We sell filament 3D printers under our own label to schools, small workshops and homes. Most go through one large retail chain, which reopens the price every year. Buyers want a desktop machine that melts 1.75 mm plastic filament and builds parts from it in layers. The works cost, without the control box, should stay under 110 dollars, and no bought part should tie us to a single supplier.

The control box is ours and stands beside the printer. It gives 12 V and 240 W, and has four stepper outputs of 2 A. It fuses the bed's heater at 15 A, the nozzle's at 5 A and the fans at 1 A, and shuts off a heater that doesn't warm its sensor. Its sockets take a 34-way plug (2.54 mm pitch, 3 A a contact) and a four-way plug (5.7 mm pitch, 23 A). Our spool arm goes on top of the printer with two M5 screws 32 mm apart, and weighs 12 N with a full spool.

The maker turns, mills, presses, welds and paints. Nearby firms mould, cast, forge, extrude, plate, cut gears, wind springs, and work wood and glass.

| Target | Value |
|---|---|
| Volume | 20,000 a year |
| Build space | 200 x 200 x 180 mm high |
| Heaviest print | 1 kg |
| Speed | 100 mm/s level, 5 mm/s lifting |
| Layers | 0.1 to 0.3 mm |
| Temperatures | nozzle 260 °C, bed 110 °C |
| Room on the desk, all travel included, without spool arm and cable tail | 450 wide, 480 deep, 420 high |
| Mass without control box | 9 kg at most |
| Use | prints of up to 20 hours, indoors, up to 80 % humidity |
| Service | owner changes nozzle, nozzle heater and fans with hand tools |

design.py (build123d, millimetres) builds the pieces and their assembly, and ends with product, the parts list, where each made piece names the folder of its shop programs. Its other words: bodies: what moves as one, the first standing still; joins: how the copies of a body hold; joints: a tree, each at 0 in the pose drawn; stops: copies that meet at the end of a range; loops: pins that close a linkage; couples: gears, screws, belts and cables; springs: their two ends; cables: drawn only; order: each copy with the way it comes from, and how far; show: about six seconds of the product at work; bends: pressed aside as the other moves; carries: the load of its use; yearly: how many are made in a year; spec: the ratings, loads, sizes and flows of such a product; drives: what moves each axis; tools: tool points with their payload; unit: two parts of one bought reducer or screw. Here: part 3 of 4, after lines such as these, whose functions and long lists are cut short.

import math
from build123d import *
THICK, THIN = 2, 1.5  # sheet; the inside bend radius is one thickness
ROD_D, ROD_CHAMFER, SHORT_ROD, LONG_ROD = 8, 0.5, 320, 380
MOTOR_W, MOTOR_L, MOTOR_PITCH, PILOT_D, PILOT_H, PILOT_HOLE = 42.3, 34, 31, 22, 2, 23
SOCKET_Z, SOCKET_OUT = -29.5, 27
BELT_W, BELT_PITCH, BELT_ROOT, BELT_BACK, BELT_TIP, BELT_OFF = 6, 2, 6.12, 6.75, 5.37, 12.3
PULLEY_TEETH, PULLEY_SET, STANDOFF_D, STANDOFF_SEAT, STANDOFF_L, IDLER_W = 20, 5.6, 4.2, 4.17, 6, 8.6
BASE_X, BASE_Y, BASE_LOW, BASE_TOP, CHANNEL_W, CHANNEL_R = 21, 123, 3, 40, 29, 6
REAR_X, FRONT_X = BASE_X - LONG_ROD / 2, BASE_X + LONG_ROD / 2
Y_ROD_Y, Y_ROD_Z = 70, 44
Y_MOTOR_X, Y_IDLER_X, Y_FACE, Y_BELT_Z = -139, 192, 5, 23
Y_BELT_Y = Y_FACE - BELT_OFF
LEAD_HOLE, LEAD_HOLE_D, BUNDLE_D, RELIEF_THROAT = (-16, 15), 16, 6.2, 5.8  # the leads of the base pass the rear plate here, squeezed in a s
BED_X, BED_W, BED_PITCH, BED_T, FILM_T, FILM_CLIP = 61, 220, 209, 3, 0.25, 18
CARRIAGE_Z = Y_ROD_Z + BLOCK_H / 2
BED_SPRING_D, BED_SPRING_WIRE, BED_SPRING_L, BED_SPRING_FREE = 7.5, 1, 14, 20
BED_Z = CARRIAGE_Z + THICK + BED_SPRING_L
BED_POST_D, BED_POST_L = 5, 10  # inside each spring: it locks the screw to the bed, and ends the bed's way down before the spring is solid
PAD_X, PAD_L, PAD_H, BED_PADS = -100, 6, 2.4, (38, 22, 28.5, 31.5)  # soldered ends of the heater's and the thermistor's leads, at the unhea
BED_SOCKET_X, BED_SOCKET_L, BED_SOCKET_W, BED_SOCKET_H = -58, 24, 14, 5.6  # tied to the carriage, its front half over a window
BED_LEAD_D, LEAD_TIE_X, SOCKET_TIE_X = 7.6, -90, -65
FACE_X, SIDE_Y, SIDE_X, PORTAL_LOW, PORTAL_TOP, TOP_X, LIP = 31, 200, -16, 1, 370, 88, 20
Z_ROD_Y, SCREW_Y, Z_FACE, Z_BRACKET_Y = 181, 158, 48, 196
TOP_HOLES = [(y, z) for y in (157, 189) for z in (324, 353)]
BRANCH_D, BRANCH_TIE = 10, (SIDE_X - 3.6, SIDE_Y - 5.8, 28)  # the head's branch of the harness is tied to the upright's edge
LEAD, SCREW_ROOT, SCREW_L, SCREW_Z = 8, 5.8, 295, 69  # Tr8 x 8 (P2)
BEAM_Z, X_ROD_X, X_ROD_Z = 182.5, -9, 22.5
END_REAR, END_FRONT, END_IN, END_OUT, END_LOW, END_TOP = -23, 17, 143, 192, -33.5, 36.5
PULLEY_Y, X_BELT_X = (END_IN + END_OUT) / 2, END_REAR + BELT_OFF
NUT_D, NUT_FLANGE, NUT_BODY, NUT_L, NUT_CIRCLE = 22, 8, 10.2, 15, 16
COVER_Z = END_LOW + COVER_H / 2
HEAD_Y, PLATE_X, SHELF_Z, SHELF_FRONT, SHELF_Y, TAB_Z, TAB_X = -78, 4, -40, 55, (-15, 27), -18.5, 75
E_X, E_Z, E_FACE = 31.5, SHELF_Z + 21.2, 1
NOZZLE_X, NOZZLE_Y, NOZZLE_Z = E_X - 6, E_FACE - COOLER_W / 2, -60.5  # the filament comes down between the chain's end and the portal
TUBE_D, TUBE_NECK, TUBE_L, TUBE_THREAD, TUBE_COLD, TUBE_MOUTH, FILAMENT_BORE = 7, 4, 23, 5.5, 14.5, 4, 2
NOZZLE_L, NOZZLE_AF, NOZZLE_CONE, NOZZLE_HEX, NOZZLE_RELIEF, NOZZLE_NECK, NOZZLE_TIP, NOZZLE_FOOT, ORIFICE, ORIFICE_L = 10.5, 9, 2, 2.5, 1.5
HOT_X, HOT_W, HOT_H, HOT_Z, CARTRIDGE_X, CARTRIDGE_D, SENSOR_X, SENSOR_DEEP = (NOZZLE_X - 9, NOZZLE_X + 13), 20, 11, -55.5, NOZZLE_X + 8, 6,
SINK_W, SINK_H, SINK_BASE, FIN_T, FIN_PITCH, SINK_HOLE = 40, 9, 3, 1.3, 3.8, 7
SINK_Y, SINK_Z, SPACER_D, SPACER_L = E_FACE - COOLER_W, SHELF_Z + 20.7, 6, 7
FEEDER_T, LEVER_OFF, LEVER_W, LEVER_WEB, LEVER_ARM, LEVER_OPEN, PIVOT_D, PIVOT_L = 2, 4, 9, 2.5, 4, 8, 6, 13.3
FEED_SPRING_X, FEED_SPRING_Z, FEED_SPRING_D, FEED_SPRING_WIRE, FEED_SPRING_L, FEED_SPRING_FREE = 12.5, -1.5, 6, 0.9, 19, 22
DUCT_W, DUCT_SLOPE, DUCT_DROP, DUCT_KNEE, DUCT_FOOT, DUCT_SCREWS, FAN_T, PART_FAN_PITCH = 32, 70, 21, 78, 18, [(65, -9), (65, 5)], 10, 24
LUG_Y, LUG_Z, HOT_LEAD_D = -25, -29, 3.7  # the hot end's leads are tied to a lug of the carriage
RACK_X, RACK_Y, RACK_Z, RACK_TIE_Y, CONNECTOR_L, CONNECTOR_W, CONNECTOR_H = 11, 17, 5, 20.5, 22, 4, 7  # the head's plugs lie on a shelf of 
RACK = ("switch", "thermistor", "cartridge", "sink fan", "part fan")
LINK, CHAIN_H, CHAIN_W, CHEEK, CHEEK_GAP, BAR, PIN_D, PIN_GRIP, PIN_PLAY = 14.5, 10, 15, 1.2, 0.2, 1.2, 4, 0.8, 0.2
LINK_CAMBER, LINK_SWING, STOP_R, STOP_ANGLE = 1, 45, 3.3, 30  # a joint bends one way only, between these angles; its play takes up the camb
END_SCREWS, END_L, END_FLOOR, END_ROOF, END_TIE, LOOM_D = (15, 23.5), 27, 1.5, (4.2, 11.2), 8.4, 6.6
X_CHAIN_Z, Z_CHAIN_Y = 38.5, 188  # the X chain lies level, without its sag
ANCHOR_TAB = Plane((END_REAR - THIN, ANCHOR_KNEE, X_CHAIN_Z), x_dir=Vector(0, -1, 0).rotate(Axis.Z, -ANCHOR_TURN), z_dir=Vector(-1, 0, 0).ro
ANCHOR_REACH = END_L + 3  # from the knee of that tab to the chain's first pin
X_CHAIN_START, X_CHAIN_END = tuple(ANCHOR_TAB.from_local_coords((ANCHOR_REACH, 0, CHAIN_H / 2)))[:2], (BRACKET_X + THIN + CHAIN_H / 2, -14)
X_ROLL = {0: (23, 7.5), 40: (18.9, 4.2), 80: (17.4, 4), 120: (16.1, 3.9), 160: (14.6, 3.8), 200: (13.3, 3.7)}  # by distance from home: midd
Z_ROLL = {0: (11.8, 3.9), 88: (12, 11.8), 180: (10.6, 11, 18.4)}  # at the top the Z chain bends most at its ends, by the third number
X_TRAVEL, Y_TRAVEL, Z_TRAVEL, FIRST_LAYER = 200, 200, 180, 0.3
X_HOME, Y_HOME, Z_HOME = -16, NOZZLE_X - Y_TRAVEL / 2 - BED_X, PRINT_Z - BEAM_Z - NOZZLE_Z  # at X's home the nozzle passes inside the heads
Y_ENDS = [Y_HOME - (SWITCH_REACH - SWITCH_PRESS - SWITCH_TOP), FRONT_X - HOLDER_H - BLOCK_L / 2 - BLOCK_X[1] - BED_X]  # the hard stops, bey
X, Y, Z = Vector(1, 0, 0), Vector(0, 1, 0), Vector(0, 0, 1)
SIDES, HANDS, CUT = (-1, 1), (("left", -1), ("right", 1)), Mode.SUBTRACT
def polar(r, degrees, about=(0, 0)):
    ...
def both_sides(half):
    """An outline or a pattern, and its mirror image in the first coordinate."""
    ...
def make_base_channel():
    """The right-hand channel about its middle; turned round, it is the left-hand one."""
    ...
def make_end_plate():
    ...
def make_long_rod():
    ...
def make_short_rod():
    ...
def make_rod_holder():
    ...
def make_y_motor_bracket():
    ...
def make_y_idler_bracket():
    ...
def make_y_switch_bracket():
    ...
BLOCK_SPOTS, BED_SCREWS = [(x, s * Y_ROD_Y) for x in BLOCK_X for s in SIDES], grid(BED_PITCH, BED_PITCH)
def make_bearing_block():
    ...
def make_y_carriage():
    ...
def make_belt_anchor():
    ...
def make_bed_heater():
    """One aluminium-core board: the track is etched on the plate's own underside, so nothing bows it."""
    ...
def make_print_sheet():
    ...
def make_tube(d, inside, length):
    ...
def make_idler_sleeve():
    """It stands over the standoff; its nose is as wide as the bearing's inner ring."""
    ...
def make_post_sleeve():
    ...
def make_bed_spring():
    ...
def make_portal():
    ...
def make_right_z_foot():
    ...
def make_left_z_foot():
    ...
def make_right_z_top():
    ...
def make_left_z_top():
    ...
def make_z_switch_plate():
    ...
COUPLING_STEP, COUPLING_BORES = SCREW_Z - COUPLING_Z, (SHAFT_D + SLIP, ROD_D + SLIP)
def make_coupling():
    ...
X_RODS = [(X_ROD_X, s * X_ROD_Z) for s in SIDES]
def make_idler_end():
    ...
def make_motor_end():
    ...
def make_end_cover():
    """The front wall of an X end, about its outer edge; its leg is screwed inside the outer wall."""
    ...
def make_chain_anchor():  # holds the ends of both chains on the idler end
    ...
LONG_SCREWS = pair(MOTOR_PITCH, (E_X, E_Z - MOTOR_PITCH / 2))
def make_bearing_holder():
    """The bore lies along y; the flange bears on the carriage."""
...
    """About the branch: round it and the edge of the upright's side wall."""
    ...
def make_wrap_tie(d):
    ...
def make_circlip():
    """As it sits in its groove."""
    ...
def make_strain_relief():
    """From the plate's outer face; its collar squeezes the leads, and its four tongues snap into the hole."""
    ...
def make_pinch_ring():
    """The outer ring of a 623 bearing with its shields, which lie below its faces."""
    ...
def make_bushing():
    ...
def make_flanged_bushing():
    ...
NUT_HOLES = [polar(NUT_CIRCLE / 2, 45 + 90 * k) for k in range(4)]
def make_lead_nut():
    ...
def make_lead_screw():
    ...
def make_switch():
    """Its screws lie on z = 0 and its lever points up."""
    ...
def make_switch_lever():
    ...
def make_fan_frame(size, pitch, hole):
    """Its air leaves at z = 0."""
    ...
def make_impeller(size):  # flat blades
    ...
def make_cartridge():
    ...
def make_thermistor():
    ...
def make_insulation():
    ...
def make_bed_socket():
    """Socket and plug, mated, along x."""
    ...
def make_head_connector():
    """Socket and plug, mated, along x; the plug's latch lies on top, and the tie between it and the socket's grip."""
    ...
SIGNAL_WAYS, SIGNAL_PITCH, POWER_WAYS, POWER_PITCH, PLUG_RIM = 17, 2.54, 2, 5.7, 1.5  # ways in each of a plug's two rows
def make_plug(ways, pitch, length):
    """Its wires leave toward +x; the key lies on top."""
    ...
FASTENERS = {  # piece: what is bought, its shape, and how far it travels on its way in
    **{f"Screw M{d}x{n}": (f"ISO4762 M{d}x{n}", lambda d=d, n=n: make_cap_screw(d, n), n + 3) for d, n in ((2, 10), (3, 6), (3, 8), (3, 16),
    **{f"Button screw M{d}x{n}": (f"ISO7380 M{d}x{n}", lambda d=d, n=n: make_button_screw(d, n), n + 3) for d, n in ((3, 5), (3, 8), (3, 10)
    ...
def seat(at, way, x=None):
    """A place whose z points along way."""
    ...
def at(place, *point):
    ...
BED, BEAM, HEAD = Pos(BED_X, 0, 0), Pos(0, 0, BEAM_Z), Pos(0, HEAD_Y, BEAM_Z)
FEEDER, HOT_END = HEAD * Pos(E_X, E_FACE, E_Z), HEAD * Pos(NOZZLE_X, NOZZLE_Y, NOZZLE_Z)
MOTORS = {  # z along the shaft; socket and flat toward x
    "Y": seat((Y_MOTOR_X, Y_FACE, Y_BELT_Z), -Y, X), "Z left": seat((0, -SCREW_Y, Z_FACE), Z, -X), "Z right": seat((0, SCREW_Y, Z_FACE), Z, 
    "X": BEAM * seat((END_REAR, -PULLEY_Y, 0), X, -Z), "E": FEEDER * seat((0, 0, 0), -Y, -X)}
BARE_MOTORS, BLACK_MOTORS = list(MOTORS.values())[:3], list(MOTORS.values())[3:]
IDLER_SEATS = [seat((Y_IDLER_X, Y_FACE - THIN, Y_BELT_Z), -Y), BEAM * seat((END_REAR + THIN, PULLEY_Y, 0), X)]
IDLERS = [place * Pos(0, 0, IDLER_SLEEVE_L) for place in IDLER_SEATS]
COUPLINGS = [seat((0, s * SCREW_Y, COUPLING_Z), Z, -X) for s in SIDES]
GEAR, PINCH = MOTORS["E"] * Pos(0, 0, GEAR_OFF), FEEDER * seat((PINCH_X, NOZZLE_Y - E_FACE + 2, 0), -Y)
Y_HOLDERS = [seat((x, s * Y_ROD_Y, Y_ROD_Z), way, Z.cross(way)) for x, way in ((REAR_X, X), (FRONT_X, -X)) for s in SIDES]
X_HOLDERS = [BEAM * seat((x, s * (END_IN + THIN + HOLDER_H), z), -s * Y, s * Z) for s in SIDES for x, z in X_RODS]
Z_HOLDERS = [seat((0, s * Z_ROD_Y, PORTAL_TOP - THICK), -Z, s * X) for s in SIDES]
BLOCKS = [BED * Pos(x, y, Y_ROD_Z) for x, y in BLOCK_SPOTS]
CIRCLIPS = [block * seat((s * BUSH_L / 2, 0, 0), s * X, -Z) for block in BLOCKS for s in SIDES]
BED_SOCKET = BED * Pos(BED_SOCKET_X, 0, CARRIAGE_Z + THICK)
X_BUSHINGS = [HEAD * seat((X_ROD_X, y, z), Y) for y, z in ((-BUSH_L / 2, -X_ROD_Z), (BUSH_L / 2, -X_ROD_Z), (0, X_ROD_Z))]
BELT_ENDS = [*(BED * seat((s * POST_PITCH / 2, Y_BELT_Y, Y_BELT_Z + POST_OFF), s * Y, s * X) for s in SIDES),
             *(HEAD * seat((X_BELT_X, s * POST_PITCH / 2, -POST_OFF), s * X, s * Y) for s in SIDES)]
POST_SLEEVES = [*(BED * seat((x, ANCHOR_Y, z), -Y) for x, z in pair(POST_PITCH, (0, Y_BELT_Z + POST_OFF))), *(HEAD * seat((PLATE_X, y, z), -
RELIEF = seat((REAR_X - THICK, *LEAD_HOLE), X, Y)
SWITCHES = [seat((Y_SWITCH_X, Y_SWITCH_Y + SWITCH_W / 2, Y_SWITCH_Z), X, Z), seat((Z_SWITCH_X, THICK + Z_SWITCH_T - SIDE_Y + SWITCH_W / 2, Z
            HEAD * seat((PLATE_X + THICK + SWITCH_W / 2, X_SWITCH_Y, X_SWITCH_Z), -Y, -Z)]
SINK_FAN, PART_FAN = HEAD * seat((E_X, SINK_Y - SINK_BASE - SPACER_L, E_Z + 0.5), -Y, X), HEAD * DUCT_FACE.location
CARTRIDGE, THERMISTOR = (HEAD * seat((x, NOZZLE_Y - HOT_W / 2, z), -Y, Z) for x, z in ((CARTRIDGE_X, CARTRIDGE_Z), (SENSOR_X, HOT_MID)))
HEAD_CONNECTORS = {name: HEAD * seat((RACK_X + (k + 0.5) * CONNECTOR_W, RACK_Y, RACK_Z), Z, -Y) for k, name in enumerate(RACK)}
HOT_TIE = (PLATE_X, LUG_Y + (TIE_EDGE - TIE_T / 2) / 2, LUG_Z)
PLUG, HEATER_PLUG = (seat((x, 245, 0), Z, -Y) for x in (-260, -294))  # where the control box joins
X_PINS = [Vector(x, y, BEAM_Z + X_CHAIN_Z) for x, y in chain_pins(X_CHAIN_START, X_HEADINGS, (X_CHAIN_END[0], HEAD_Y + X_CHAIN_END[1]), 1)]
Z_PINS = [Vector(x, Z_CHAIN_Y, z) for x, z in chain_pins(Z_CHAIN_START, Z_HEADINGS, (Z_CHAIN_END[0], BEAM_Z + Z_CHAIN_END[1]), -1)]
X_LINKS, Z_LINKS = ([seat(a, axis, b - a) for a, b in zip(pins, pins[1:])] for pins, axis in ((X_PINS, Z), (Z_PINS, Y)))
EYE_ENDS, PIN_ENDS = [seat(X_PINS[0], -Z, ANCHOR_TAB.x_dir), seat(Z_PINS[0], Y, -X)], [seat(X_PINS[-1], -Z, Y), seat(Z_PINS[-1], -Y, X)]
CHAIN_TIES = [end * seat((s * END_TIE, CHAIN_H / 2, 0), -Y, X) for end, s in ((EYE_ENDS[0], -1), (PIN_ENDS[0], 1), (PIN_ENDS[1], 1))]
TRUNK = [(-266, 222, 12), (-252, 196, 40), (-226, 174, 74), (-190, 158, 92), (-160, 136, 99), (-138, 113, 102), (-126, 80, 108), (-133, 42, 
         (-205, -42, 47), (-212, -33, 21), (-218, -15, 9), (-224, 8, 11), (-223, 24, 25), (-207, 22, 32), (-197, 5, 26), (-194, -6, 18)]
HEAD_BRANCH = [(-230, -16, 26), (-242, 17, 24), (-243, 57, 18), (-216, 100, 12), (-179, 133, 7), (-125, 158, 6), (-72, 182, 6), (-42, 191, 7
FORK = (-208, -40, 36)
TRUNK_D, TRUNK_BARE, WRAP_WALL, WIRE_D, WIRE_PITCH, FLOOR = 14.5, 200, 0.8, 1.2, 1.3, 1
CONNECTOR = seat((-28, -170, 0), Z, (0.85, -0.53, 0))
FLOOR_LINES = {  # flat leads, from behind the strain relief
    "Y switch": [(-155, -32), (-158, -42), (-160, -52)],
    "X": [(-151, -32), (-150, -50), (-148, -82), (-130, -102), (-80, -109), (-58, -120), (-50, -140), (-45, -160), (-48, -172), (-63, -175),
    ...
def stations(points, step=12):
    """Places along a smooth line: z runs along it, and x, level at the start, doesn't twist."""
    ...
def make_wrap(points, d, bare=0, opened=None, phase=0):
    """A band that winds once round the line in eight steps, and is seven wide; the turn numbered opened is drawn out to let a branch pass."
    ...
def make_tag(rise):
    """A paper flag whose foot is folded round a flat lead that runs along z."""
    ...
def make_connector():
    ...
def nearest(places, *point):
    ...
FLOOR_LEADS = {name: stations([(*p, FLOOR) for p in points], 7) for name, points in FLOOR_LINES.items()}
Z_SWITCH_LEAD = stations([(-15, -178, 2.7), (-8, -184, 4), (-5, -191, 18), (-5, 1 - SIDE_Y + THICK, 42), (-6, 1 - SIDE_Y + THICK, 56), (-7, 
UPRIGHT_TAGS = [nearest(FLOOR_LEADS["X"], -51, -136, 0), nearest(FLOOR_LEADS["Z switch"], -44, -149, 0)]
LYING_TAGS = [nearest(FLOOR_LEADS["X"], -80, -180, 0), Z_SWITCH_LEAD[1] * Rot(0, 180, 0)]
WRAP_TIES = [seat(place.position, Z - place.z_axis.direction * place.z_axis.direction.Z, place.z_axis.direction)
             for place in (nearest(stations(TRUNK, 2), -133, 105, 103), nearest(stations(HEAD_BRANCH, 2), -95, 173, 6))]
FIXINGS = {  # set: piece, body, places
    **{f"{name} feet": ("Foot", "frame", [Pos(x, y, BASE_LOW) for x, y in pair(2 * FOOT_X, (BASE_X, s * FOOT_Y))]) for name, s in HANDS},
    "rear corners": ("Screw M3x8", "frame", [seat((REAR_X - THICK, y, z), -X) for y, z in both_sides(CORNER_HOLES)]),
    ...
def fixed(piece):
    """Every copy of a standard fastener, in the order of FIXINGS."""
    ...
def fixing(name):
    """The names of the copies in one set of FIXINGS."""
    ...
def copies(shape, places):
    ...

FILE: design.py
if __name__ == "__main__":
    assembly = Compound(children=[
        *copies(make_base_channel(), [Pos(BASE_X, 0, 0) * Rot(0, 0, a) for a in (180, 0)]),  # Base channel
        *copies(make_end_plate(), [Pos(REAR_X - THICK, 0, 0), Pos(FRONT_X, 0, 0)]),  # End plate
        *copies(make_rod_holder(), Y_HOLDERS + X_HOLDERS + Z_HOLDERS),  # Rod holder
        *copies(make_long_rod(), [seat((REAR_X, s * Y_ROD_Y, Y_ROD_Z), X) for s in SIDES]),  # Long rod
        *copies(make_short_rod(), [*(Pos(0, s * Z_ROD_Y, Z_FACE) for s in SIDES), *(BEAM * seat((x, -SHORT_ROD / 2, z), Y) for x, z in X_RODS)]),  # Short rod
        Pos(REAR_X, 0, 0) * make_y_motor_bracket(),  # Y motor bracket-1
        Pos(FRONT_X, 0, 0) * make_y_idler_bracket(),  # Y idler bracket-1
        Location() * make_y_switch_bracket(),  # Y switch bracket-1
        *copies(make_bearing_block(), BLOCKS),  # Bearing block
        *copies(make_bushing(), [block * seat((0, 0, 0), X) for block in BLOCKS] + X_BUSHINGS),  # Ball bushing
        *copies(make_circlip(), CIRCLIPS),  # Circlip
        BED * Pos(0, 0, CARRIAGE_Z) * make_y_carriage(),  # Y carriage-1
        BED * make_belt_anchor(),  # Belt anchor-1
        *copies(make_bed_spring(), [BED * Pos(x, y, CARRIAGE_Z + THICK) for x, y in BED_SCREWS]),  # Bed spring
        *copies(make_tube(BED_POST_D, 3, BED_POST_L), [BED * Pos(x, y, BED_Z - BED_POST_L) for x, y in BED_SCREWS]),  # Bed post
        BED * Pos(0, 0, BED_Z) * make_bed_heater(),  # Bed heater-1
        BED_SOCKET * make_bed_socket(),  # Bed socket-1
        BED * Pos(0, 0, BED_Z + BED_T) * make_print_sheet(),  # Print sheet-1
        Location() * make_portal(),  # Portal-1
        Location() * make_left_z_foot(),  # Left Z motor bracket-1
        Location() * make_right_z_foot(),  # Right Z motor bracket-1
        Location() * make_left_z_top(),  # Left Z top bracket-1
        Location() * make_right_z_top(),  # Right Z top bracket-1
        Pos(0, THICK - SIDE_Y, 0) * make_z_switch_plate(),  # Z switch plate-1
        *copies(make_coupling(), COUPLINGS),  # Coupling
        *copies(make_lead_screw(), [coupling * Pos(0, 0, COUPLING_STEP) for coupling in COUPLINGS]),  # Lead screw
        BEAM * make_motor_end(),  # X motor end-1
        BEAM * make_idler_end(),  # X idler end-1
        *copies(make_end_cover(), [BEAM * seat((END_FRONT, s * (END_OUT - THIN), COVER_Z), s * Z, X) for s in SIDES]),  # X end cover
        *copies(make_lead_nut(), [BEAM * Pos(0, s * SCREW_Y, END_TOP) for s in SIDES]),  # Lead nut
        *copies(make_flanged_bushing(), [BEAM * Pos(0, s * Z_ROD_Y, END_TOP) for s in SIDES]),  # Flanged bushing
        BEAM * make_chain_anchor(),  # Chain anchor-1
        *copies(make_bearing_holder(), [HEAD * Pos(x, 0, z) for x, z in X_RODS]),  # Bearing holder
        HEAD * make_x_carriage(),  # X carriage-1
        HEAD * make_chain_bracket(),  # Chain bracket-1
        *copies(make_head_connector(), HEAD_CONNECTORS.values()),  # Head connector
        PART_FAN * make_fan_duct(),  # Fan duct-1
        HEAD * make_cooling_block(),  # Cooling block-1
        HOT_END * Pos(0, 0, NOZZLE_L) * make_heat_tube(),  # Heat tube-1
        HOT_END * make_nozzle(),  # Nozzle-1
        HEAD * make_heater_block(),  # Heater block-1
        HEAD * make_insulation(),  # Insulation-1
        CARTRIDGE * make_cartridge(),  # Heater cartridge-1
        THERMISTOR * make_thermistor(),  # Thermistor-1
        HEAD * Pos(E_X, SINK_Y, SINK_Z) * make_heat_sink(),  # Heat sink-1
        *copies(make_fan_spacer(), [HEAD * seat((x, SINK_Y - SINK_BASE, z), -Y) for x, z in LONG_SCREWS]),  # Fan spacer
        SINK_FAN * make_fan_frame(40, 32, 4.2),  # Sink fan frame-1
        SINK_FAN * make_impeller(40),  # Sink fan impeller-1
        PART_FAN * make_fan_frame(30, PART_FAN_PITCH, 3.2),  # Part fan frame-1
        PART_FAN * make_impeller(30),  # Part fan impeller-1
        GEAR * make_drive_gear(),  # Drive gear-1
        FEEDER * make_feeder_body(),  # Feeder body-1
        FEEDER * make_feeder_lever(),  # Feeder lever-1
        FEEDER * Pos(FEED_SPRING_X, LEVER_MID, FEED_SPRING_Z) * make_feeder_spring(),  # Feeder spring-1
        PINCH * make_tube(5.2, 3, 4),  # Pinch inner ring-1
        PINCH * make_pinch_ring(),  # Pinch outer ring-1
        *copies(make_motor_front_cap(), BARE_MOTORS),  # Motor front cap
        *copies(make_motor_rear_cap(), BARE_MOTORS),  # Motor rear cap
        *copies(make_motor_front_cap(), BLACK_MOTORS),  # Black motor front cap
        *copies(make_motor_rear_cap(), BLACK_MOTORS),  # Black motor rear cap
        *copies(make_motor_stack(), MOTORS.values()),  # Motor stator
        *copies(make_motor_rotor(), MOTORS.values()),  # Motor rotor
        *copies(make_motor_screw(), [m * seat((x, y, 2.5 - MOTOR_L), -Z) for m in MOTORS.values() for x, y in MOTOR_HOLES]),  # Motor tie
        *copies(make_motor_plug(), MOTORS.values()),  # Motor plug
        *copies(make_pulley(), [MOTORS["Y"], MOTORS["X"]]),  # Pulley
        *copies(make_idler_sleeve(), IDLER_SEATS),  # Idler sleeve
        *copies(make_post_sleeve(), POST_SLEEVES),  # Post sleeve
        *copies(make_idler_hub(), IDLERS),  # Idler hub
        *copies(make_idler_wheel(), IDLERS),  # Idler wheel
        seat((Y_MOTOR_X, Y_BELT_Y, Y_BELT_Z), Y, X) * make_belt(Y_IDLER_X - Y_MOTOR_X),  # Y belt-1
        BEAM * seat((X_BELT_X, -PULLEY_Y, 0), X, Y) * make_belt(2 * PULLEY_Y),  # X belt-1
        *copies(make_belt_end(), BELT_ENDS),  # Belt end
        *copies(make_cable_tie(), BELT_ENDS),  # Cable tie
        *copies(make_tensioner(), BELT_ENDS[1::2]),  # Belt spring
        BED * Pos(LEAD_TIE_X, 0, CARRIAGE_Z) * make_lead_tie(),  # Lead tie-1
        BED * Pos(SOCKET_TIE_X, 0, CARRIAGE_Z) * make_socket_tie(),  # Socket tie-1
        *copies(make_chain_tie(), CHAIN_TIES),  # Chain tie
        HEAD * seat((RACK_X + len(RACK) * CONNECTOR_W / 2, RACK_TIE_Y, RACK_Z - THIN), Z, -Y) * make_rack_tie(),  # Rack tie-1
        HEAD * seat(HOT_TIE, X, Z) * make_hot_lead_tie(),  # Hot lead tie-1

        seat(BRANCH_TIE, Y, Z) * make_upright_tie(),  # Upright tie-1
        WRAP_TIES[0] * make_wrap_tie(TRUNK_D),  # Trunk tie-1
        WRAP_TIES[1] * make_wrap_tie(BRANCH_D),  # Branch tie-1
        RELIEF * make_strain_relief(),  # Strain relief-1
        *copies(make_switch(), SWITCHES),  # Switch
        *copies(make_switch_lever(), SWITCHES),  # Switch lever
        *copies(make_chain_link(), X_LINKS + Z_LINKS),  # Chain link
        *copies(make_chain_eye_end(), EYE_ENDS),  # Chain eye end
        *copies(make_chain_pin_end(), PIN_ENDS),  # Chain pin end
        PLUG * make_plug(SIGNAL_WAYS, SIGNAL_PITCH, 15),  # Harness plug-1
        HEATER_PLUG * make_plug(POWER_WAYS, POWER_PITCH, 22),  # Heater plug-1
        Location() * make_wrap(TRUNK, TRUNK_D, bare=TRUNK_BARE, opened=17, phase=210),  # Trunk wrap-1
        Location() * make_wrap(HEAD_BRANCH, BRANCH_D),  # Branch wrap-1
        *copies(make_tag(85), UPRIGHT_TAGS),  # Upright tag
        *copies(make_tag(25), LYING_TAGS),  # Lying tag
        CONNECTOR * make_connector(),  # Switch connector-1
        *fixed("Screw M2x10"),  # Screw M2x10
        *fixed("Screw M3x6"),  # Screw M3x6
        *fixed("Screw M3x8"),  # Screw M3x8
        *fixed("Screw M3x16"),  # Screw M3x16
        *fixed("Screw M3x22"),  # Screw M3x22
        *fixed("Screw M3x40"),  # Screw M3x40
        *fixed("Screw M4x8"),  # Screw M4x8
        *fixed("Button screw M3x5"),  # Button screw M3x5
        *fixed("Button screw M3x8"),  # Button screw M3x8
        *fixed("Button screw M3x10"),  # Button screw M3x10
        *fixed("Button screw M3x18"),  # Button screw M3x18
        *fixed("Button screw M3x25"),  # Button screw M3x25
        *fixed("Button screw M4x8"),  # Button screw M4x8
        *fixed("Set screw M3x3"),  # Set screw M3x3
        *fixed("Set screw M3x4"),  # Set screw M3x4
        *fixed("Tapping screw"),  # Tapping screw
        *fixed("Nut M3"),  # Nut M3
        *fixed("Thumb nut"),  # Thumb nut
        *fixed("Washer"),  # Washer
        *fixed("Insert"),  # Insert
        *fixed("Standoff"),  # Standoff
        *fixed("Foot"),  # Foot
    ])


# ---------------------------------------------------------------- the product

def named(piece, *numbers):
    return [f"{piece}-{n}" for n in numbers]


def made(name, material, finish, **more):
    return {name: {"folder": name.lower().replace(" ", "_"), "material": material, "finish": finish, **more}}


def bought(name, what, finish, grams, **more):
    return {name: {"bought": what, "finish": finish, "grams": grams, **more}}


def thread(d, pitch, start, end, male=False):
    return {"male": male, "d": d, "pitch": pitch, "from": list(start), "to": list(end)}


def put(names, way=None, travel=0, **more):
    return {"put": [names] if isinstance(names, str) else names, **({"from": list(way), "travel": travel} if way else {}), **more}


def drive_in(*sets):
    """The steps that put sets of fasteners in, each along its own axis."""
    steps = []
    for name in sets:
        piece, _, places = FIXINGS[name]
        ways = {}
        for copy, place in zip(fixing(name), places):
            way = place.z_axis.direction * (-1 if piece in ("Standoff", "Foot") else 1)
            ways.setdefault(tuple(round(v, 4) + 0.0 for v in way), []).append(copy)
        steps += [put(names, way, FASTENERS[piece][2]) for way, names in ways.items()]
    return steps


def group(name, steps, way=None, travel=0, **more):
    return [{"group": name, "steps": steps}, put("@" + name, way, travel, **more)]


def stator(motor):
    """The fixed parts of a motor."""
    n = list(MOTORS).index(motor) + 1
    caps = [f"Motor {cap} cap-{n}" if n <= 3 else f"Black motor {cap} cap-{n - 3}" for cap in ("front", "rear")]
    return [f"Motor stator-{n}", *caps, *named("Motor tie", *range(4 * n - 3, 4 * n + 1))]


def rotor(motor):
    return f"Motor rotor-{list(MOTORS).index(motor) + 1}"


def plug(motor):
    return f"Motor plug-{list(MOTORS).index(motor) + 1}"


def plug_in(motor):
    return put(plug(motor), MOTORS[motor].x_axis.direction, 8)


def hinge(name, on, place, moves=None, **more):
    return {"name": name, "type": "hinge", "on": on, "moves": moves or name, "at": list(place.position), "axis": list(place.z_axis.direction), **more}


class Chain:
    """A drag chain between two bodies; ways: its heading into the first and out of the last pin; loop: the pin that closes it; free: two more pins that settle by themselves."""

    def __init__(self, name, ends, pins, ways, axis, loop, free):
        bodies = [ends[0], *(f"{name} link {k}" for k in range(1, len(pins))), ends[1]]
        ways = [ways[0], *(b - a for a, b in zip(pins, pins[1:])), ways[1]]
        self.bends = [round(math.degrees(math.atan2(a.cross(b).dot(axis), a.dot(b))), 3) for a, b in zip(ways, ways[1:])]
        self.hinges, self.free = {}, free
        for k in [*range(loop), *range(len(pins) - 1, loop, -1)]:
            on, moves, about = (k, k + 1, axis) if k < loop else (k + 1, k, -axis)
            self.hinges[k] = hinge(bodies[moves], bodies[on], seat(pins[k], about), limp=True, range=[LINK_CAMBER - self.bends[k], LINK_SWING - self.bends[k]])
        self.loop = {"between": bodies[loop:loop + 2], "at": list(pins[loop]), "axis": list(axis)}

    def rolled(self, middle, half, rest=LINK_CAMBER):
        """The hinges' angles when the bend has rolled to that pin, and the links beyond it lie on their stops."""
        hump = [max(0, 1 - ((k - middle) / half) ** 2) for k in range(len(self.bends))]
        peak = (sum(self.bends) - rest * len(hump)) / sum(hump)
        return {joint["name"]: rest + peak * hump[k] - self.bends[k] for k, joint in self.hinges.items() if k not in self.free}


X_CHAIN = Chain("X", ("beam", "head"), X_PINS, (ANCHOR_TAB.x_dir, Y), Z, loop=23, free=(0, 16))
Z_CHAIN = Chain("Z", ("frame", "beam"), Z_PINS, (-X, X), Y, loop=11, free=(0, 22))


def head_to(x):
    return {"X": X_HOME + x, **X_CHAIN.rolled(*X_ROLL[x])}


def beam_to(z):
    return {"Z": Z_HOME + max(z, FIRST_LAYER), **Z_CHAIN.rolled(*Z_ROLL[z])}


def printing(*moves):
    steps, time = [], 0
    for move, seconds in moves:
        time += seconds
        steps.append({"move": {**move, "E": 270 * time, "sink fan": 1440 + 900 * time, "part fan": 900 * time}, "seconds": seconds, "steady": True})
    return steps


X_LINK_NAMES = named("Chain link", *range(1, len(X_LINKS) + 1))
Z_LINK_NAMES = named("Chain link", *range(len(X_LINKS) + 1, len(X_LINKS + Z_LINKS) + 1))
CONNECTOR_NAMES = named("Head connector", *range(1, len(RACK) + 1))
STEPPER, SCREW_SET = "stepper motor NEMA 17, 1.8 deg, 34 mm, 1 A, 0.28 N m (Moons 17HD4)", "lead screw Tr8x8 (P2) x 295 with flanged brass nut"
IDLER, MICROSWITCH = "GT2 idler pulley with ball bearings, 3 mm bore", "lever microswitch 20 x 10 x 6.4, 5 A"
SINK_BLOWER, PART_BLOWER = "fan 40 x 40 x 10 with brushless motor, 12 V 1.2 W", "fan 30 x 30 x 10 with brushless motor, 12 V 1 W"
STEEL, POWDER, BLACK, ANODISED = "steel DC01", "#1b1b1d paint", "#222224 plastic", "black anodised"
BLACK_SCREWS = ("Screw M3x6", "Screw M4x8", "Button screw M3x5", "Set screw M3x3", "Set screw M3x4")
BED_GIVE = BED_SPRING_L - BED_POST_L
MOTOR_THREADS = [thread(3, 0.5, (x, y, 0), (x, y, -5.5)) for x, y in MOTOR_HOLES]
BELT_RATIO, SCREW_RATIO = 360 / (PULLEY_TEETH * BELT_PITCH), -360 / LEAD  # degrees of the motor a millimetre

PIECES = {
    **{name: piece for sheet in ("Base channel", "End plate", "Y motor bracket", "Y idler bracket", "Y switch bracket", "Portal", "Left Z motor bracket", "Right Z motor bracket",
                                 "Left Z top bracket", "Right Z top bracket", "Z switch plate", "X motor end", "X idler end", "X end cover", "Chain anchor",
                                 "Chain bracket", "Belt anchor") for name, piece in made(sheet, STEEL, POWDER).items()},
    **made("X carriage", "mild steel S235", POWDER),
    **made("Y carriage", STEEL, "zinc steel"),
    **made("Print sheet", "PC", "#55565a plastic"),
    **made("Bed spring", "spring steel", "steel"),
    **made("Feeder spring", "spring steel", "steel"),
    **made("Long rod", "hardened shaft steel", "chrome"),
    **made("Short rod", "hardened shaft steel", "chrome"),
    **made("Rod holder", "aluminium A380", "aluminium"),
    **made("Bearing block", "aluminium 6063-T6", "aluminium"),
    **made("Coupling", "aluminium 6061-T6", ANODISED),
    **made("Idler sleeve", "aluminium 6061-T6", "aluminium"),
    **made("Post sleeve", "aluminium 6061-T6", ANODISED),
    **made("Cooling block", "aluminium 6061-T6", "aluminium"),
    **made("Heater block", "aluminium 6061-T6", "aluminium", threads=[thread(TUBE_D, 1, (NOZZLE_X, NOZZLE_Y, HOT_Z), (NOZZLE_X, NOZZLE_Y, HOT_Z + HOT_H))]),
    **made("Heat sink", "aluminium 6063-T6", ANODISED),
    **made("Heat tube", "stainless steel 303", "stainless steel", threads=[thread(TUBE_D, 1, (0, 0, 0), (0, 0, TUBE_THREAD), True)]),
    **made("Nozzle", "brass C360", "brass", threads=[thread(TUBE_D, 1, (0, 0, NOZZLE_L), (0, 0, NOZZLE_CONE + NOZZLE_HEX + NOZZLE_RELIEF), True)]),
    **made("Drive gear", "stainless steel 303", "stainless steel"),
    **made("Fan spacer", "PA6", "white plastic"),
    **made("Bearing holder", "PBT-GF30", BLACK),  # nylon would swell off the bushings in damp air
    **made("Fan duct", "PA6-GF30", BLACK),
    **made("Feeder body", "PA6-GF30", BLACK),
    **made("Feeder lever", "PA6-GF30", BLACK),
    **{name: piece for moulding in ("Chain link", "Chain eye end", "Chain pin end") for name, piece in made(moulding, "PA6", "#2c2c2f plastic").items()},
    **bought("Motor front cap", STEPPER, "aluminium", 34, threads=MOTOR_THREADS),
    **bought("Motor rear cap", STEPPER, "aluminium", 34),
    **bought("Black motor front cap", STEPPER, "black paint", 34, threads=MOTOR_THREADS),
    **bought("Black motor rear cap", STEPPER, "black paint", 34),
    **bought("Motor stator", STEPPER, "black paint", 105),
    **bought("Motor rotor", STEPPER, "steel", 42),
    **bought("Motor tie", STEPPER, "zinc steel", 1.5),
    **bought("Motor plug", "JST PHR-6 plug, keyed, 2 A", "white plastic", 0.5),
    **bought("Lead screw", SCREW_SET, "stainless steel", 88),
    **bought("Lead nut", SCREW_SET, "brass", 21, threads=[thread(3, 0.5, (x, y, 0), (x, y, NUT_FLANGE)) for x, y in NUT_HOLES]),
    **bought("Ball bushing", "linear ball bushing LM8UU", "steel", 13),
    **bought("Circlip", "circlip DIN 472 15 x 1", "blackened steel", 0.4, material="spring steel", flexible=True),
    **bought("Flanged bushing", "flanged linear ball bushing LMH8LUU", "steel", 45),
    **bought("Pulley", "GT2 pulley, 20 teeth, 5 mm bore", ANODISED, 5, threads=[thread(3, 0.5, (8, 0, PULLEY_SET), (2.5, 0, PULLEY_SET))]),
    **bought("Idler hub", IDLER, "steel", 0.7),
    **bought("Idler wheel", IDLER, "aluminium", 3),
    **bought("Y belt", "GT2 timing belt 6 mm, glass cord", "black rubber", 6, material="rubber"),
    **bought("X belt", "GT2 timing belt 6 mm, glass cord", "black rubber", 6, material="rubber"),
    **bought("Belt end", "looped end of the GT2 timing belt", "black rubber", 0.4, material="rubber"),  # each belt is one open length with a loop at both ends, drawn as a ring and two ends
    **bought("Belt spring", "GT2 belt tension clip, torsion spring of 1 mm wire, 25 N", "steel", 0.8, material="spring steel", flexible=True),
    **bought("Strain relief", "snap-in strain relief bushing for a 16 mm hole and a 6.2 mm cable", "black plastic", 1.5, material="PA6"),
    **{name: piece for tie in ("Cable tie", "Lead tie", "Socket tie", "Chain tie", "Rack tie", "Hot lead tie", "Upright tie", "Trunk tie", "Branch tie")
       for name, piece in bought(tie, "cable tie 2.5 mm", "black plastic", 0.1, material="PA6", flexible=True).items()},
    **bought("Switch", MICROSWITCH, "black plastic", 2),
    **bought("Switch lever", MICROSWITCH, "stainless steel", 0.2, material="stainless spring steel 301", flexible=True),
    **bought("Sink fan frame", SINK_BLOWER, "black plastic", 9),
    **bought("Sink fan impeller", SINK_BLOWER, "black plastic", 5),
    **bought("Part fan frame", PART_BLOWER, "black plastic", 5),
    **bought("Part fan impeller", PART_BLOWER, "black plastic", 3),
    **bought("Heater cartridge", "cartridge heater 6 x 20, 12 V 40 W", "stainless steel", 4),
    **bought("Thermistor", "NTC thermistor 100 k in an M3 stud", "brass", 1, threads=[thread(3, 0.5, (0, 0, 0), (0, 0, -SENSOR_DEEP), True)]),
    **bought("Insulation", "ceramic felt under polyimide tape", "#c8871e plastic", 1, material="felt"),
    **bought("Bed heater", "aluminium-core heated bed MK3, 220 x 220 x 3, 12 V 120 W, with 100 k thermistor", "aluminium", 400, material="aluminium 5052-H32"),
    **bought("Bed post", "round threaded spacer M3, 5 x 10", "zinc steel", 1, threads=[thread(3, 0.5, (0, 0, 0), (0, 0, BED_POST_L))]),
    **bought("Bed socket", "XT30 (2+2) keyed in-line plug and socket, 15 A on each power contact", "black plastic", 4),
    **bought("Head connector", "two-way keyed in-line plug and socket, 3 mm pitch, 5 A", "black plastic", 1),
    **bought("Harness plug", "34-way keyed crimp plug, 2.54 pitch, 3 A a contact", "black plastic", 8),
    **bought("Heater plug", "Mega-Fit four-way keyed plug, 5.7 pitch, 23 A a contact", "black plastic", 6),
    **bought("Trunk wrap", "spiral cable wrap 12 mm", "black plastic", 10, material="HDPE", flexible=True),
    **bought("Branch wrap", "spiral cable wrap 8 mm", "black plastic", 7, material="HDPE", flexible=True),
    **bought("Upright tag", "self-adhesive cable flag", "white plastic", 0.1, material="card"),
    **bought("Lying tag", "self-adhesive cable flag", "white plastic", 0.1, material="card"),
    **bought("Switch connector", "JST SM two-way keyed plug and socket, 3 A", "grey plastic", 1),
    "Pinch inner ring": {"bought": "BEARING 623"},
    "Pinch outer ring": {"bought": "BEARING 623"},
    **{piece: {"bought": what, **({"finish": "blackened steel" if piece in BLACK_SCREWS else "zinc steel"} if what.startswith("ISO") else {})} for piece, (what, _, _) in FASTENERS.items()},
}

BODIES = {
    "frame": [],
    "bed": ["Y carriage-1", "Belt anchor-1", *named("Bearing block", 1, 2, 3, 4), *named("Ball bushing", 1, 2, 3, 4), *named("Circlip", *range(1, 9)),
            *named("Bed spring", 1, 2, 3, 4), *named("Post sleeve", 1, 2), *named("Belt end", 1, 2), *named("Cable tie", 1, 2), "Belt spring-1", "Lead tie-1", "Bed socket-1", "Socket tie-1"],
    "plate": ["Bed heater-1", "Print sheet-1", *named("Bed post", 1, 2, 3, 4)],
    "beam": ["X motor end-1", "X idler end-1", "Chain anchor-1", "X belt-1", "Idler sleeve-2", "Idler hub-2", "Chain eye end-1", "Chain pin end-2", *stator("X"), plug("X"), *named("X end cover", 1, 2),
             *named("Lead nut", 1, 2), *named("Flanged bushing", 1, 2), *named("Short rod", 3, 4), *named("Rod holder", 5, 6, 7, 8), *named("Chain tie", 1, 3)],
    "head": [*(f"{piece}-1" for piece in ("X carriage", "Chain bracket", "Chain pin end", "Fan duct", "Cooling block", "Heat tube", "Nozzle", "Heater block", "Insulation",
                                          "Heater cartridge", "Thermistor", "Heat sink", "Sink fan frame", "Part fan frame", "Feeder body", "Feeder spring", "Rack tie", "Hot lead tie")),
             "Switch-3", "Switch lever-3", *stator("E"), plug("E"), *named("Bearing holder", 1, 2), *named("Ball bushing", 5, 6, 7), *named("Fan spacer", 1, 2),
             *named("Post sleeve", 3, 4), *named("Belt end", 3, 4), *named("Cable tie", 3, 4), "Belt spring-2", "Chain tie-2", *CONNECTOR_NAMES],
    "Y rotor": [rotor("Y"), "Pulley-1"], "X rotor": [rotor("X"), "Pulley-2"], "E rotor": [rotor("E"), "Drive gear-1"],
    "Z left rotor": [rotor("Z left"), "Coupling-1", "Lead screw-1"], "Z right rotor": [rotor("Z right"), "Coupling-2", "Lead screw-2"],
    "Y idler": ["Idler wheel-1"], "X idler": ["Idler wheel-2"], "lever": ["Feeder lever-1", "Pinch inner ring-1"], "pinch roller": ["Pinch outer ring-1"],
    "sink fan": ["Sink fan impeller-1"], "part fan": ["Part fan impeller-1"],
    **{f"{chain} link {k + 1}": [name] for chain, names in (("X", X_LINK_NAMES), ("Z", Z_LINK_NAMES)) for k, name in enumerate(names)},
}
for set_name, (_, body_name, _) in FIXINGS.items():
    BODIES[body_name] += fixing(set_name)


def x_end_steps(side, shell, n, drive):
    return [put(shell), *drive, put(named("Rod holder", 2 * n + 3, 2 * n + 4), X, 35), *drive_in(f"{side} holders"),
            put(f"Lead nut-{n}", Z, 10), *drive_in(f"{side} nut"), put(f"Flanged bushing-{n}", Z, 45), *drive_in(f"{side} bushing")]


def side_steps(side, n, way):
    motor = f"Z {side}"
    drive = [put(f"{side.title()} Z motor bracket-1"), put([*stator(motor), rotor(motor)], -Z, 25), *drive_in(f"{motor} motor"), plug_in(motor), put(f"Coupling-{n}", Z, 15), *drive_in(f"{motor} shaft")]
    return [put(f"Base channel-{n}"), *drive_in(f"{side} feet"), *group(motor, drive, way, 20), *drive_in(f"{side} bracket inside", f"{side} bracket outside")]


def post_steps(axis, way, *sleeves):
    """Each screw that holds an end of a belt takes its nut and its sleeve first; the nut then locks it against the sleeve."""
    posts = zip(fixing(f"{axis} posts"), fixing(f"{axis} belt nuts"), named("Post sleeve", *sleeves))
    return [step for screw, nut, sleeve in posts for step in group(f"post {screw}", [put(screw), put(nut, -way, 18), put(sleeve, -way, 16)], way, 25)]


def belt_steps(axis, n):
    ends = (2 * n - 1, 2 * n)
    return [put(f"{axis} belt-1", in_place="threaded"), put(named("Belt end", *ends), in_place="wound"), put(named("Cable tie", *ends), in_place="tied")]


def block_steps(n):
    return [put(f"Bearing block-{n}"), put(f"Circlip-{2 * n - 1}", -X, 5), put(f"Ball bushing-{n}", X, 30), put(f"Circlip-{2 * n}", X, 5)]


def switch(n):
    return [f"Switch-{n}", f"Switch lever-{n}"]


ORDER = [
    *side_steps("left", 1, -Y),
    *group("Y switch", [put("Y switch bracket-1"), put(switch(1), Y, 10), *drive_in("Y switch")], Y, 30), *drive_in("Y switch bracket"),
    *group("right side", [*side_steps("right", 2, Y), put("Chain eye end-2", Z, 12), *drive_in("Z chain start")], Y, 20),
    *group("rear plate", [put("End plate-1"), put(named("Rod holder", 1, 2), X, 10), *drive_in("rear holders"), put("Y motor bracket-1", X, 10), *drive_in("Y motor bracket", "Y motor bracket nuts"),
                          put([*stator("Y"), rotor("Y")], Y, 22), *drive_in("Y motor"), put("Pulley-1", -Y, 20), *drive_in("Y pulley"), plug_in("Y")], -X, 80),
    *drive_in("rear corners"), put(named("Long rod", 1, 2), X, 12),
    *(step for n in (1, 2, 3, 4) for step in group(f"block {n}", block_steps(n), X, 220)),
    *group("front plate", [put("End plate-2"), put(named("Rod holder", 3, 4), -X, 10), *drive_in("front holders"), put("Y idler bracket-1", -X, 10), *drive_in("Y idler bracket", "Y idler bracket nuts", "Y standoff"),
                           put("Idler sleeve-1", -Y, 8), put(["Idler hub-1", "Idler wheel-1"], -Y, 10), *drive_in("Y idler")], X, 40),
    *drive_in("front corners", "Y rods"),
    *group("Y carriage", [put("Y carriage-1"), put("Belt anchor-1", -Z, 10), *drive_in("belt anchor"), *post_steps("Y", -Y, 1, 2)], Z, 45), *drive_in("blocks"),
    *belt_steps("Y", 1), put("Belt spring-1", in_place="opened"),
    put("Bed socket-1", Z, 10), put("Socket tie-1", in_place="tied"), put(named("Bed spring", 1, 2, 3, 4), Z, 20),
    *group("bed", [put("Bed heater-1"), put("Print sheet-1", Z, 10), *drive_in("bed"), put(named("Bed post", 1, 2, 3, 4), -Z, 25)], Z, 30),
    *(put(nut, path=[[0, 0, -6.5], [0, math.copysign(110, y), 0]] if x > 0 else [[0, 0, -6.5], [-60, 0, 0], [0, 0, 60]]) for nut, (x, y) in zip(fixing("levelling"), BED_SCREWS)),
    *group("portal", [put("Portal-1"), *group("Z switch", [put("Z switch plate-1"), put(switch(2), Y, 10), *drive_in("Z switch")], Y, 20), *drive_in("Z switch plate")], path=[[2, 0, 0], [0, 0, 120]]),
    *drive_in("portal", "heels"),
    *group("beam", [
        *x_end_steps("left", "X motor end-1", 1, [*group("X motor", [put([*stator("X"), rotor("X")]), put("Pulley-2", X, 20), *drive_in("X pulley"), plug_in("X")], -X, 25), *drive_in("X motor")]),
        put(named("Short rod", 3, 4), Y, 20), *drive_in("left X rods"),
        *group("lower holder", [put("Bearing holder-1"), put("Ball bushing-5", -Y, 20), put("Ball bushing-6", Y, 20), *drive_in("lower inserts")], Y, 270),
        *group("upper holder", [put("Bearing holder-2"), put("Ball bushing-7", Y, 30), *drive_in("upper inserts")], Y, 260),
        *group("idler end", x_end_steps("right", "X idler end-1", 2, [*drive_in("X standoff"), put("Idler sleeve-2", X, 40), put(["Idler hub-2", "Idler wheel-2"], X, 35), *drive_in("X idler")]), Y, 20),
        put("X carriage-1", X, 10), *drive_in("carriage"), *post_steps("X", -X, 3, 4),
        *belt_steps("X", 2), put(named("X end cover", 1, 2), X, 20), *drive_in("covers"),
        *group("extruder", [
            put("Cooling block-1"),
            *group("hot end", [put("Heater block-1"), put("Heat tube-1", Z, 8), put("Nozzle-1", -Z, 8), put("Heater cartridge-1", -Y, 22),
                               *drive_in("cartridge"), put("Thermistor-1", -Y, 6), put("Insulation-1", in_place="wound")], -Z, 20), *drive_in("heat tube"),
            *group("feeder", [put([*stator("E"), rotor("E")]), put("Feeder body-1", -Y, 22), *drive_in("feeder"), put("Drive gear-1", -Y, 18), *drive_in("drive gear"), put("Feeder spring-1", Z, 25),
                              *group("lever", [put("Feeder lever-1"), *drive_in("pinch roller"), put(["Pinch inner ring-1", "Pinch outer ring-1"], Y, 10), *drive_in("pinch nut")], -Y, 15),
                              *drive_in("pivot washer", "pivot")], Y, 30),
            put("Heat sink-1", -Y, 10), put(named("Fan spacer", 1, 2), -Y, 10), put(["Sink fan frame-1", "Sink fan impeller-1"], -Y, 10), *drive_in("long screws")], path=[[1.3, 0, 0], [0, -18.3, 0], [0, 0, 110]]),
        *drive_in("cooling block"), put(plug("E"), path=[[-5.5, 0, 0], [0, 20, 0], [40, 0, 0]]), put(switch(3), X, 10), *drive_in("X switch"),
        *group("chain bracket", [put("Chain bracket-1"), put("Chain pin end-1", X, 10), *drive_in("X chain end", "X chain nuts")], X, 30), *drive_in("chain bracket"),
        *(put(name, Z, 10) for name in CONNECTOR_NAMES), put(["Rack tie-1", "Hot lead tie-1"], in_place="tied"),
        put("Chain anchor-1", -X, 10), *drive_in("chain anchor"), put("Chain eye end-1", ANCHOR_TAB.z_dir, 12), put("Chain pin end-2", Z, 12), *drive_in("X chain start", "Z chain end"),
        put("Fan duct-1", X, 30), *drive_in("duct"), put(["Part fan frame-1", "Part fan impeller-1"], DUCT_FACE.z_dir, 10), *drive_in("part fan")], -X, 130),
    put(named("Short rod", 1, 2), Z, 325), put(named("Lead screw", 1, 2), Z, 305), *drive_in("Z left screw", "Z right screw"),
    *(step for side, n in (("Left", 9), ("Right", 10)) for step in group(f"{side} top", [put(f"{side} Z top bracket-1"), put(f"Rod holder-{n}", -Z, 12), *drive_in(f"{side.lower()} top holder")], Z, 65)),
    *drive_in("Z tops outer"),
    *(put(screw, path=[[-9, 0, 0], [0, -math.copysign(20, y), 0]]) for screw, (y, _) in zip(fixing("Z tops inner"), both_sides(TOP_HOLES[:2]))),  # a ball-end driver passes the lead screw at 10 degrees
    *drive_in("Z rods"),
    *drive_in("right X rods"), put("Belt spring-2", in_place="opened"),  # the Z rods have set the beam's width: it is locked now, and its belt tensioned
    *(put(name, in_place="opened") for name in X_LINK_NAMES + Z_LINK_NAMES),  # each link's cheeks spring open over the pins of the next
    put(["Harness plug-1", "Heater plug-1", "Switch connector-1"], -X, 40), put("Strain relief-1", -X, 10), put(["Trunk wrap-1", "Branch wrap-1"], in_place="wound"),
    put(["Lead tie-1", "Upright tie-1", "Trunk tie-1", "Branch tie-1", *named("Chain tie", 1, 2, 3)], in_place="tied"),
    put(named("Upright tag", 1, 2) + named("Lying tag", 1, 2), in_place="wound"),  # folded round their leads and stuck to themselves
]

LANES = sorted(((1.4 * (i + j % 2 / 2), 1.21 * j) for i in range(-4, 5) for j in range(-4, 5)), key=lambda lane: math.hypot(*lane))
PACKED = [polar(r, 360 * k / count) for r, count in ((0, 1), (WIRE_D, 6), ((BUNDLE_D - WIRE_D) / 2, 13)) for k in range(count)]  # the base's leads in the strain relief
RED, WHITE, DARK = "red plastic", "white plastic", "black plastic"


def lane(body, places, across):
    """The points of one wire in a bundle."""
    return [[body, list(at(place, *across, 0)), list(place.z_axis.direction)] for place in places]


def abreast(k, count, pitch=WIRE_PITCH):
    return (k - (count - 1) / 2) * pitch, 0


def terminal(body, place, point, way):
    return [[body, list(at(place, *point)), list(at(place, *way) - place.position)]]


def motor_pin(body, motor, k):
    return terminal(body, MOTORS[motor], (SOCKET_OUT + 2, abreast(k, 4, 2.7)[0], SOCKET_Z), -X)


def switch_pin(body, n, k):
    return terminal(body, SWITCHES[n], (8 * k - 8, 0, -6.5), Z)


def on_head(points, across):
    return lane("head", [HEAD * place for place in stations(points, 10)], across)


def over_head(points, k):
    """From the end of the X chain, down behind the portal's face."""
    return on_head([(20.5, 16, 37.5), (21, 24, 32.5), *points], LANES[k])


def rack_pin(name, end, k):
    """A contact of one of the head's plugs: end is -1 on the loom's side and 1 on the side of the part's own lead."""
    return terminal("head", HEAD_CONNECTORS[name], (end * CONNECTOR_L / 2, 0, CONNECTOR_H / 2 + abreast(k, 2, 3)[0]), X)


def through_chains(across):
    def links(name, places):
        return [point for k, place in enumerate(places) for point in lane(f"{name} link {k + 1}", [place * seat((LINK / 2, 0, 0), X, Y)], across)]
    tab = [tuple(ANCHOR_TAB.from_local_coords(p)) for p in ((8, 0, 6.8), (ANCHOR_REACH - END_TIE, 0, 5.5))]
    between = [BEAM * place for place in stations([(-48, Z_CHAIN_Y, 7.4), (-43, Z_CHAIN_Y, 7.5), (-35.5, Z_CHAIN_Y, 12.5), (-33, Z_CHAIN_Y, 25), (-31.5, 182, 35.5), *tab], 9)]
    out = [HEAD * seat((X_CHAIN_END[0] + x, X_CHAIN_END[1] + y, X_CHAIN_Z), Y, -X) for x, y in ((0.5, END_TIE), (1.8, 22))]
    return [*links("Z", Z_LINKS), *lane("beam", between, across), *links("X", X_LINKS), *lane("head", out, across)]


def to_floor(name, k, count):
    """Through the strain relief, and down to the floor inside the base."""
    first = sum(2 if "switch" in other else 4 for other in list(FLOOR_LINES)[:list(FLOOR_LINES).index(name)])
    return lane("frame", [RELIEF * Pos(0, 0, z) for z in (-7, 8)], PACKED[first + k]) + lane("frame", FLOOR_LEADS[name], abreast(k, count))


HOT_SIDE = [(18.5, -4, 8.5), (15, -14, 7), (9.5, -21, 1), *((PLATE_X + THICK + HOT_LEAD_D / 2, HOT_TIE[1], z) for z in (-12, LUG_Z + 4, LUG_Z - 4))]
HEAD_LEADS = {  # each part's own short lead: colours, diameter, and the way of wire k from its plug to the part
    "switch": ((RED, DARK), WIRE_D, lambda k: on_head([(13, -4, 10), (12.5, -16, 16)], abreast(k, 2)) + switch_pin("head", 2, k)),
    "thermistor": ((WHITE, WHITE), WIRE_D, lambda k: on_head([*HOT_SIDE, (9, -26, -43), (14, -28, -49)], (0, 2.5 * k - 1.25)) + terminal("head", THERMISTOR, (1.4 * k - 0.7, 0, 3), -Z)),
    "cartridge": ((RED, RED), 1.8, lambda k: on_head([*HOT_SIDE, (11, -29, -44), (24, -31, -49)], abreast(k, 2, 1.8)) + terminal("head", CARTRIDGE, (2.6 * k - 1.3, 0, 2), -Z)),
    "sink fan": ((RED, DARK), WIRE_D, lambda k: on_head([(27, -2, 8.5), (30, -10, 9), (28, -20, 13), (22, -27, 12)], abreast(k, 2)) + terminal("head", SINK_FAN, (1.4 * k - 13, 20, 4), -Y)),
    "part fan": ((RED, DARK), WIRE_D, lambda k: on_head([(33, -1, 9), (41, 0, 8.5), (52, 5, 7), (68, 5, 1), (79, 2, -9)], abreast(k, 2)) + terminal("head", PART_FAN, (8 - 1.4 * k, 15, 4), -Y))}
HEAD_WIRES = [  # colour, diameter, and the way from the X chain on
    *((DARK, WIRE_D, over_head([(16, 31, 21), (7, 33, 8), (0, 31.5, -1), (-3, 30.5, -10)], k) + motor_pin("head", "E", k)) for k in range(4)),
    *((colour, HEAD_LEADS[name][1], over_head([(21, 31, 25), (21, 34.5, 18)], 4 + 2 * n + k) + rack_pin(name, -1, k)) for n, name in enumerate(RACK) for k, colour in enumerate(HEAD_LEADS[name][0]))]
TIED_AT = (BED_X + LEAD_TIE_X, 0, CARRIAGE_Z + THICK + BED_LEAD_D / 2)
BED_LEAD = [("frame", stations([(-194, -28, 11), (-194, -50, 18), (-196, -76, 33)])),
            ("bed", [*stations([(-160, -107, 64), (-142, -103, 68), (-128, -89, 70), (-114, -56, 70), (-101, -25, 68), (-76, -2, 65), (-50, 0, 61.5)]), *(Pos(x, 0, 0) * seat(TIED_AT, X, Y) for x in (0, 6))])]
BED_WIRES = ((RED, 2.4, (-1.3, 0), -4.5), (DARK, 2.4, (1.3, 0), 4.5), (WHITE, WIRE_D, (0, -1.7), 1), (WHITE, WIRE_D, (0, 1.7), -1))  # colour, diameter, place in the lead and in the socket


def to_bed(across):
    return [point for body, places in BED_LEAD for point in lane(body, places, across)]


def bed_pin(end, y):
    return terminal("bed", BED_SOCKET, (end * BED_SOCKET_L / 2, y, BED_SOCKET_H / 2), X)


def to_pad(y, pad):
    """The bed's own lead turns round in a loose bow, which takes up the levelling."""
    r, x = (pad - y) / 2, BED_SOCKET_L / 2
    return terminal("bed", BED_SOCKET, (x + r, y + r, 4), Y) + terminal("bed", BED_SOCKET, (x, pad, 6), -X) + terminal("plate", BED, (PAD_X, pad, BED_Z - PAD_H / 2), -X)


TAIL_WIRES = [
    *((colour, d, to_bed(across) + bed_pin(-1, y)) for colour, d, across, y in BED_WIRES),
    *((DARK, WIRE_D, to_floor(motor, k, 4) + motor_pin(body, motor, k)) for motor, body in (("X", "beam"), ("Y", "frame"), ("Z left", "frame"), ("Z right", "frame")) for k in range(4)),
    *((colour, WIRE_D, to_floor("Y switch", k, 2) + switch_pin("frame", 0, k)) for k, colour in enumerate((RED, WHITE))),
    *((DARK, WIRE_D, to_floor("Z switch", k, 2) + terminal("frame", CONNECTOR, (-11, abreast(k, 2, 2.5)[0], 2.7), X)) for k in range(2))]


def harness():
    """The four thick wires of the two heaters start at the heater plug, the 34 thin ones at the harness plug."""
    line, branch = stations(TRUNK, 8), stations([*HEAD_BRANCH, (-22, 191.5, 43), (-26, Z_CHAIN_Y, 49.5)], 10)
    fork = line.index(nearest(line, *FORK)) + 1
    trunk, tail = line[:fork], line[fork:]
    wires = [(colour, d, lane("frame", tail, LANES[k]) + rest) for k, (colour, d, rest) in enumerate(TAIL_WIRES)]
    wires += [(colour, d, lane("frame", branch, LANES[k]) + through_chains(LANES[k]) + rest) for k, (colour, d, rest) in enumerate(HEAD_WIRES)]
    thin, thick = ([terminal("frame", place, (0, abreast(k, ways, pitch)[0], PLUG_RIM + (row + 0.5) * pitch), X) for k in range(ways) for row in (0, 1)]
                   for place, ways, pitch in ((PLUG, SIGNAL_WAYS, SIGNAL_PITCH), (HEATER_PLUG, POWER_WAYS, POWER_PITCH)))
    return [{"d": d, "finish": colour, "through": (thick if d > WIRE_D else thin).pop(0) + lane("frame", trunk, LANES[k]) + rest} for k, (colour, d, rest) in enumerate(wires)]


# Supply: one rail, 12 V 20 A (240 W), from the control box, whose mains switch is the only stop and cuts every drive and heater.
# No wire leaves the box unfused: bed 15 A, cartridge 5 A, both fans together 1 A; the motor drivers limit their own current.
# Motors X, Y, Z left, Z right and E: four wires of 0.14 mm2 each (1 A) from A4988 drivers (2 A); one driver feeds both Z motors. No brakes or encoders.
# Bed heater: 10 A on two wires of 1.5 mm2 from its MOSFET, through the heater plug (23 A) and the bed socket (15 A), which lies on the cool carriage.
# Cartridge: 3.3 A on two wires of 0.5 mm2 from its MOSFET, through the heater plug and its head connector (5 A).
# The controller regulates both heaters by their thermistors. It shuts them off at 275 and 125 C, when a sensor fails,
# and when one that is switched on doesn't warm its sensor by 2 K in 20 s (bed: 60 s), as when cartridge or thermistor has left the block.
# Part fan: 0.1 A from the fan MOSFET. Sink fan: 0.1 A, always on. Each has its head connector, as have the nozzle's thermistor and the X switch.
# Nozzle and bed thermistors: two wires each to the analogue inputs (5 V, 4k7 pull-up). X, Y and Z switches: two wires each to the end-stop inputs.
CABLES = [
    *harness(),
    *({"d": d, "finish": colour, "through": rack_pin(name, 1, k) + way(k)} for name, (colours, d, way) in HEAD_LEADS.items() for k, colour in enumerate(colours)),
    *({"d": d, "finish": colour, "through": bed_pin(1, y) + to_pad(y, pad)} for (colour, d, _, y), pad in zip(BED_WIRES, BED_PADS)),
    {"d": BED_LEAD_D, "finish": DARK, "through": to_bed((0, 0))},
    *({"d": WIRE_D, "finish": DARK, "through": terminal("frame", CONNECTOR, (11, abreast(k, 2, 2.5)[0], 2.7), X) + lane("frame", Z_SWITCH_LEAD, abreast(k, 2)) + switch_pin("frame", 1, k)} for k in range(2))]

product = {
    "name": "V2 filament printer",
    "yearly": 20000,

    "pieces": PIECES,
    "bodies": BODIES,
    "joins": [
        *([f"Circlip-{k + 1}", f"Bearing block-{k // 2 + 1}", "snap"] for k in range(len(CIRCLIPS))),
        *([f"Ball bushing-{n}", f"Bearing holder-{m}", "press"] for n, m in ((5, 1), (6, 1), (7, 2))),
        *([insert, f"Bearing holder-{n}", "press"] for n, name in ((1, "lower inserts"), (2, "upper inserts")) for insert in fixing(name)),  # knurled and set hot
        *([foot, f"Base channel-{n}", "glue"] for n, name in ((1, "left feet"), (2, "right feet")) for foot in fixing(name)),
        *([plug(motor), stator(motor)[2], "press"] for motor in MOTORS),  # held by its friction catch
        *([f"Cable tie-{n}", f"Belt end-{n}", "tie"] for n in (1, 2, 3, 4)),
        *([tie, piece, "tie"] for tie, pieces in (
            ("Lead tie-1", ["Y carriage-1"]), ("Socket tie-1", ["Y carriage-1", "Bed socket-1"]), ("Rack tie-1", ["Chain bracket-1", CONNECTOR_NAMES[0], CONNECTOR_NAMES[-1]]), ("Hot lead tie-1", ["X carriage-1"]),
            ("Chain tie-1", ["Chain eye end-1"]), ("Chain tie-2", ["Chain pin end-1"]), ("Chain tie-3", ["Chain pin end-2"]),
            ("Upright tie-1", ["Portal-1"]), ("Trunk tie-1", ["Trunk wrap-1"]), ("Branch tie-1", ["Branch wrap-1"])) for piece in pieces),
        ["Strain relief-1", "End plate-1", "snap"],
        ["Belt spring-1", "Belt end-2", "tie"], ["Belt spring-2", "Belt end-4", "tie"],  # hooked round the belt, each grips it by its own force
        ["Standoff-1", "Y idler bracket-1", "press"], ["Standoff-2", "X idler end-1", "press"],  # self-clinching
        ["Print sheet-1", "Bed heater-1", "glue"], ["Insulation-1", "Heater block-1", "glue"]],
    "joints": [
        {"name": "Y", "type": "slide", "on": "frame", "moves": "bed", "at": [BED_X, 0, Y_ROD_Z], "axis": [1, 0, 0], "range": Y_ENDS},
        {"name": "Z", "type": "slide", "on": "frame", "moves": "beam", "at": [0, 0, BEAM_Z], "axis": [0, 0, 1], "range": [Z_HOME, Z_HOME + Z_TRAVEL]},
        {"name": "X", "type": "slide", "on": "beam", "moves": "head", "at": [X_ROD_X, HEAD_Y, BEAM_Z], "axis": [0, 1, 0], "range": [X_HOME, X_HOME + X_TRAVEL]},
        {"name": "levelling", "type": "slide", "on": "bed", "moves": "plate", "at": [BED_X, 0, BED_Z], "axis": [0, 0, 1], "range": [-BED_GIVE, 0]},  # each corner has its own nut
        hinge("E", "head", MOTORS["E"], "E rotor"),
        *(hinge(f"{motor} rotor", body, MOTORS[motor]) for motor, body in (("Y", "frame"), ("Z left", "frame"), ("Z right", "frame"), ("X", "beam"))),
        hinge("Y idler", "frame", IDLERS[0]), hinge("X idler", "beam", IDLERS[1]),
        hinge("lever", "head", FEEDER * seat((PIVOT[0], LEVER_MID, PIVOT[1]), Y), range=[0, LEVER_OPEN]), hinge("pinch roller", "lever", PINCH),
        hinge("sink fan", "head", SINK_FAN), hinge("part fan", "head", PART_FAN),
        *X_CHAIN.hinges.values(), *Z_CHAIN.hinges.values()],
    "loops": [X_CHAIN.loop, Z_CHAIN.loop],
    "couples": [
        {"follows": "Y rotor", "drive": "Y", "ratio": -BELT_RATIO, "between": ["Pulley-1", "Belt end-1"], "belt": "Y belt-1"},
        {"follows": "X rotor", "drive": "X", "ratio": BELT_RATIO, "between": ["Pulley-2", "Belt end-3"], "belt": "X belt-1"},
        {"follows": "Y idler", "drive": "Y rotor", "between": ["Idler wheel-1", "Pulley-1"], "belt": "Y belt-1"},
        {"follows": "X idler", "drive": "X rotor", "between": ["Idler wheel-2", "Pulley-2"], "belt": "X belt-1"},
        *({"follows": f"{motor} rotor", "drive": "Z", "ratio": SCREW_RATIO, "between": [f"Lead screw-{n}", f"Lead nut-{n}"], "unit": True} for motor, n in (("Z left", 1), ("Z right", 2)))],
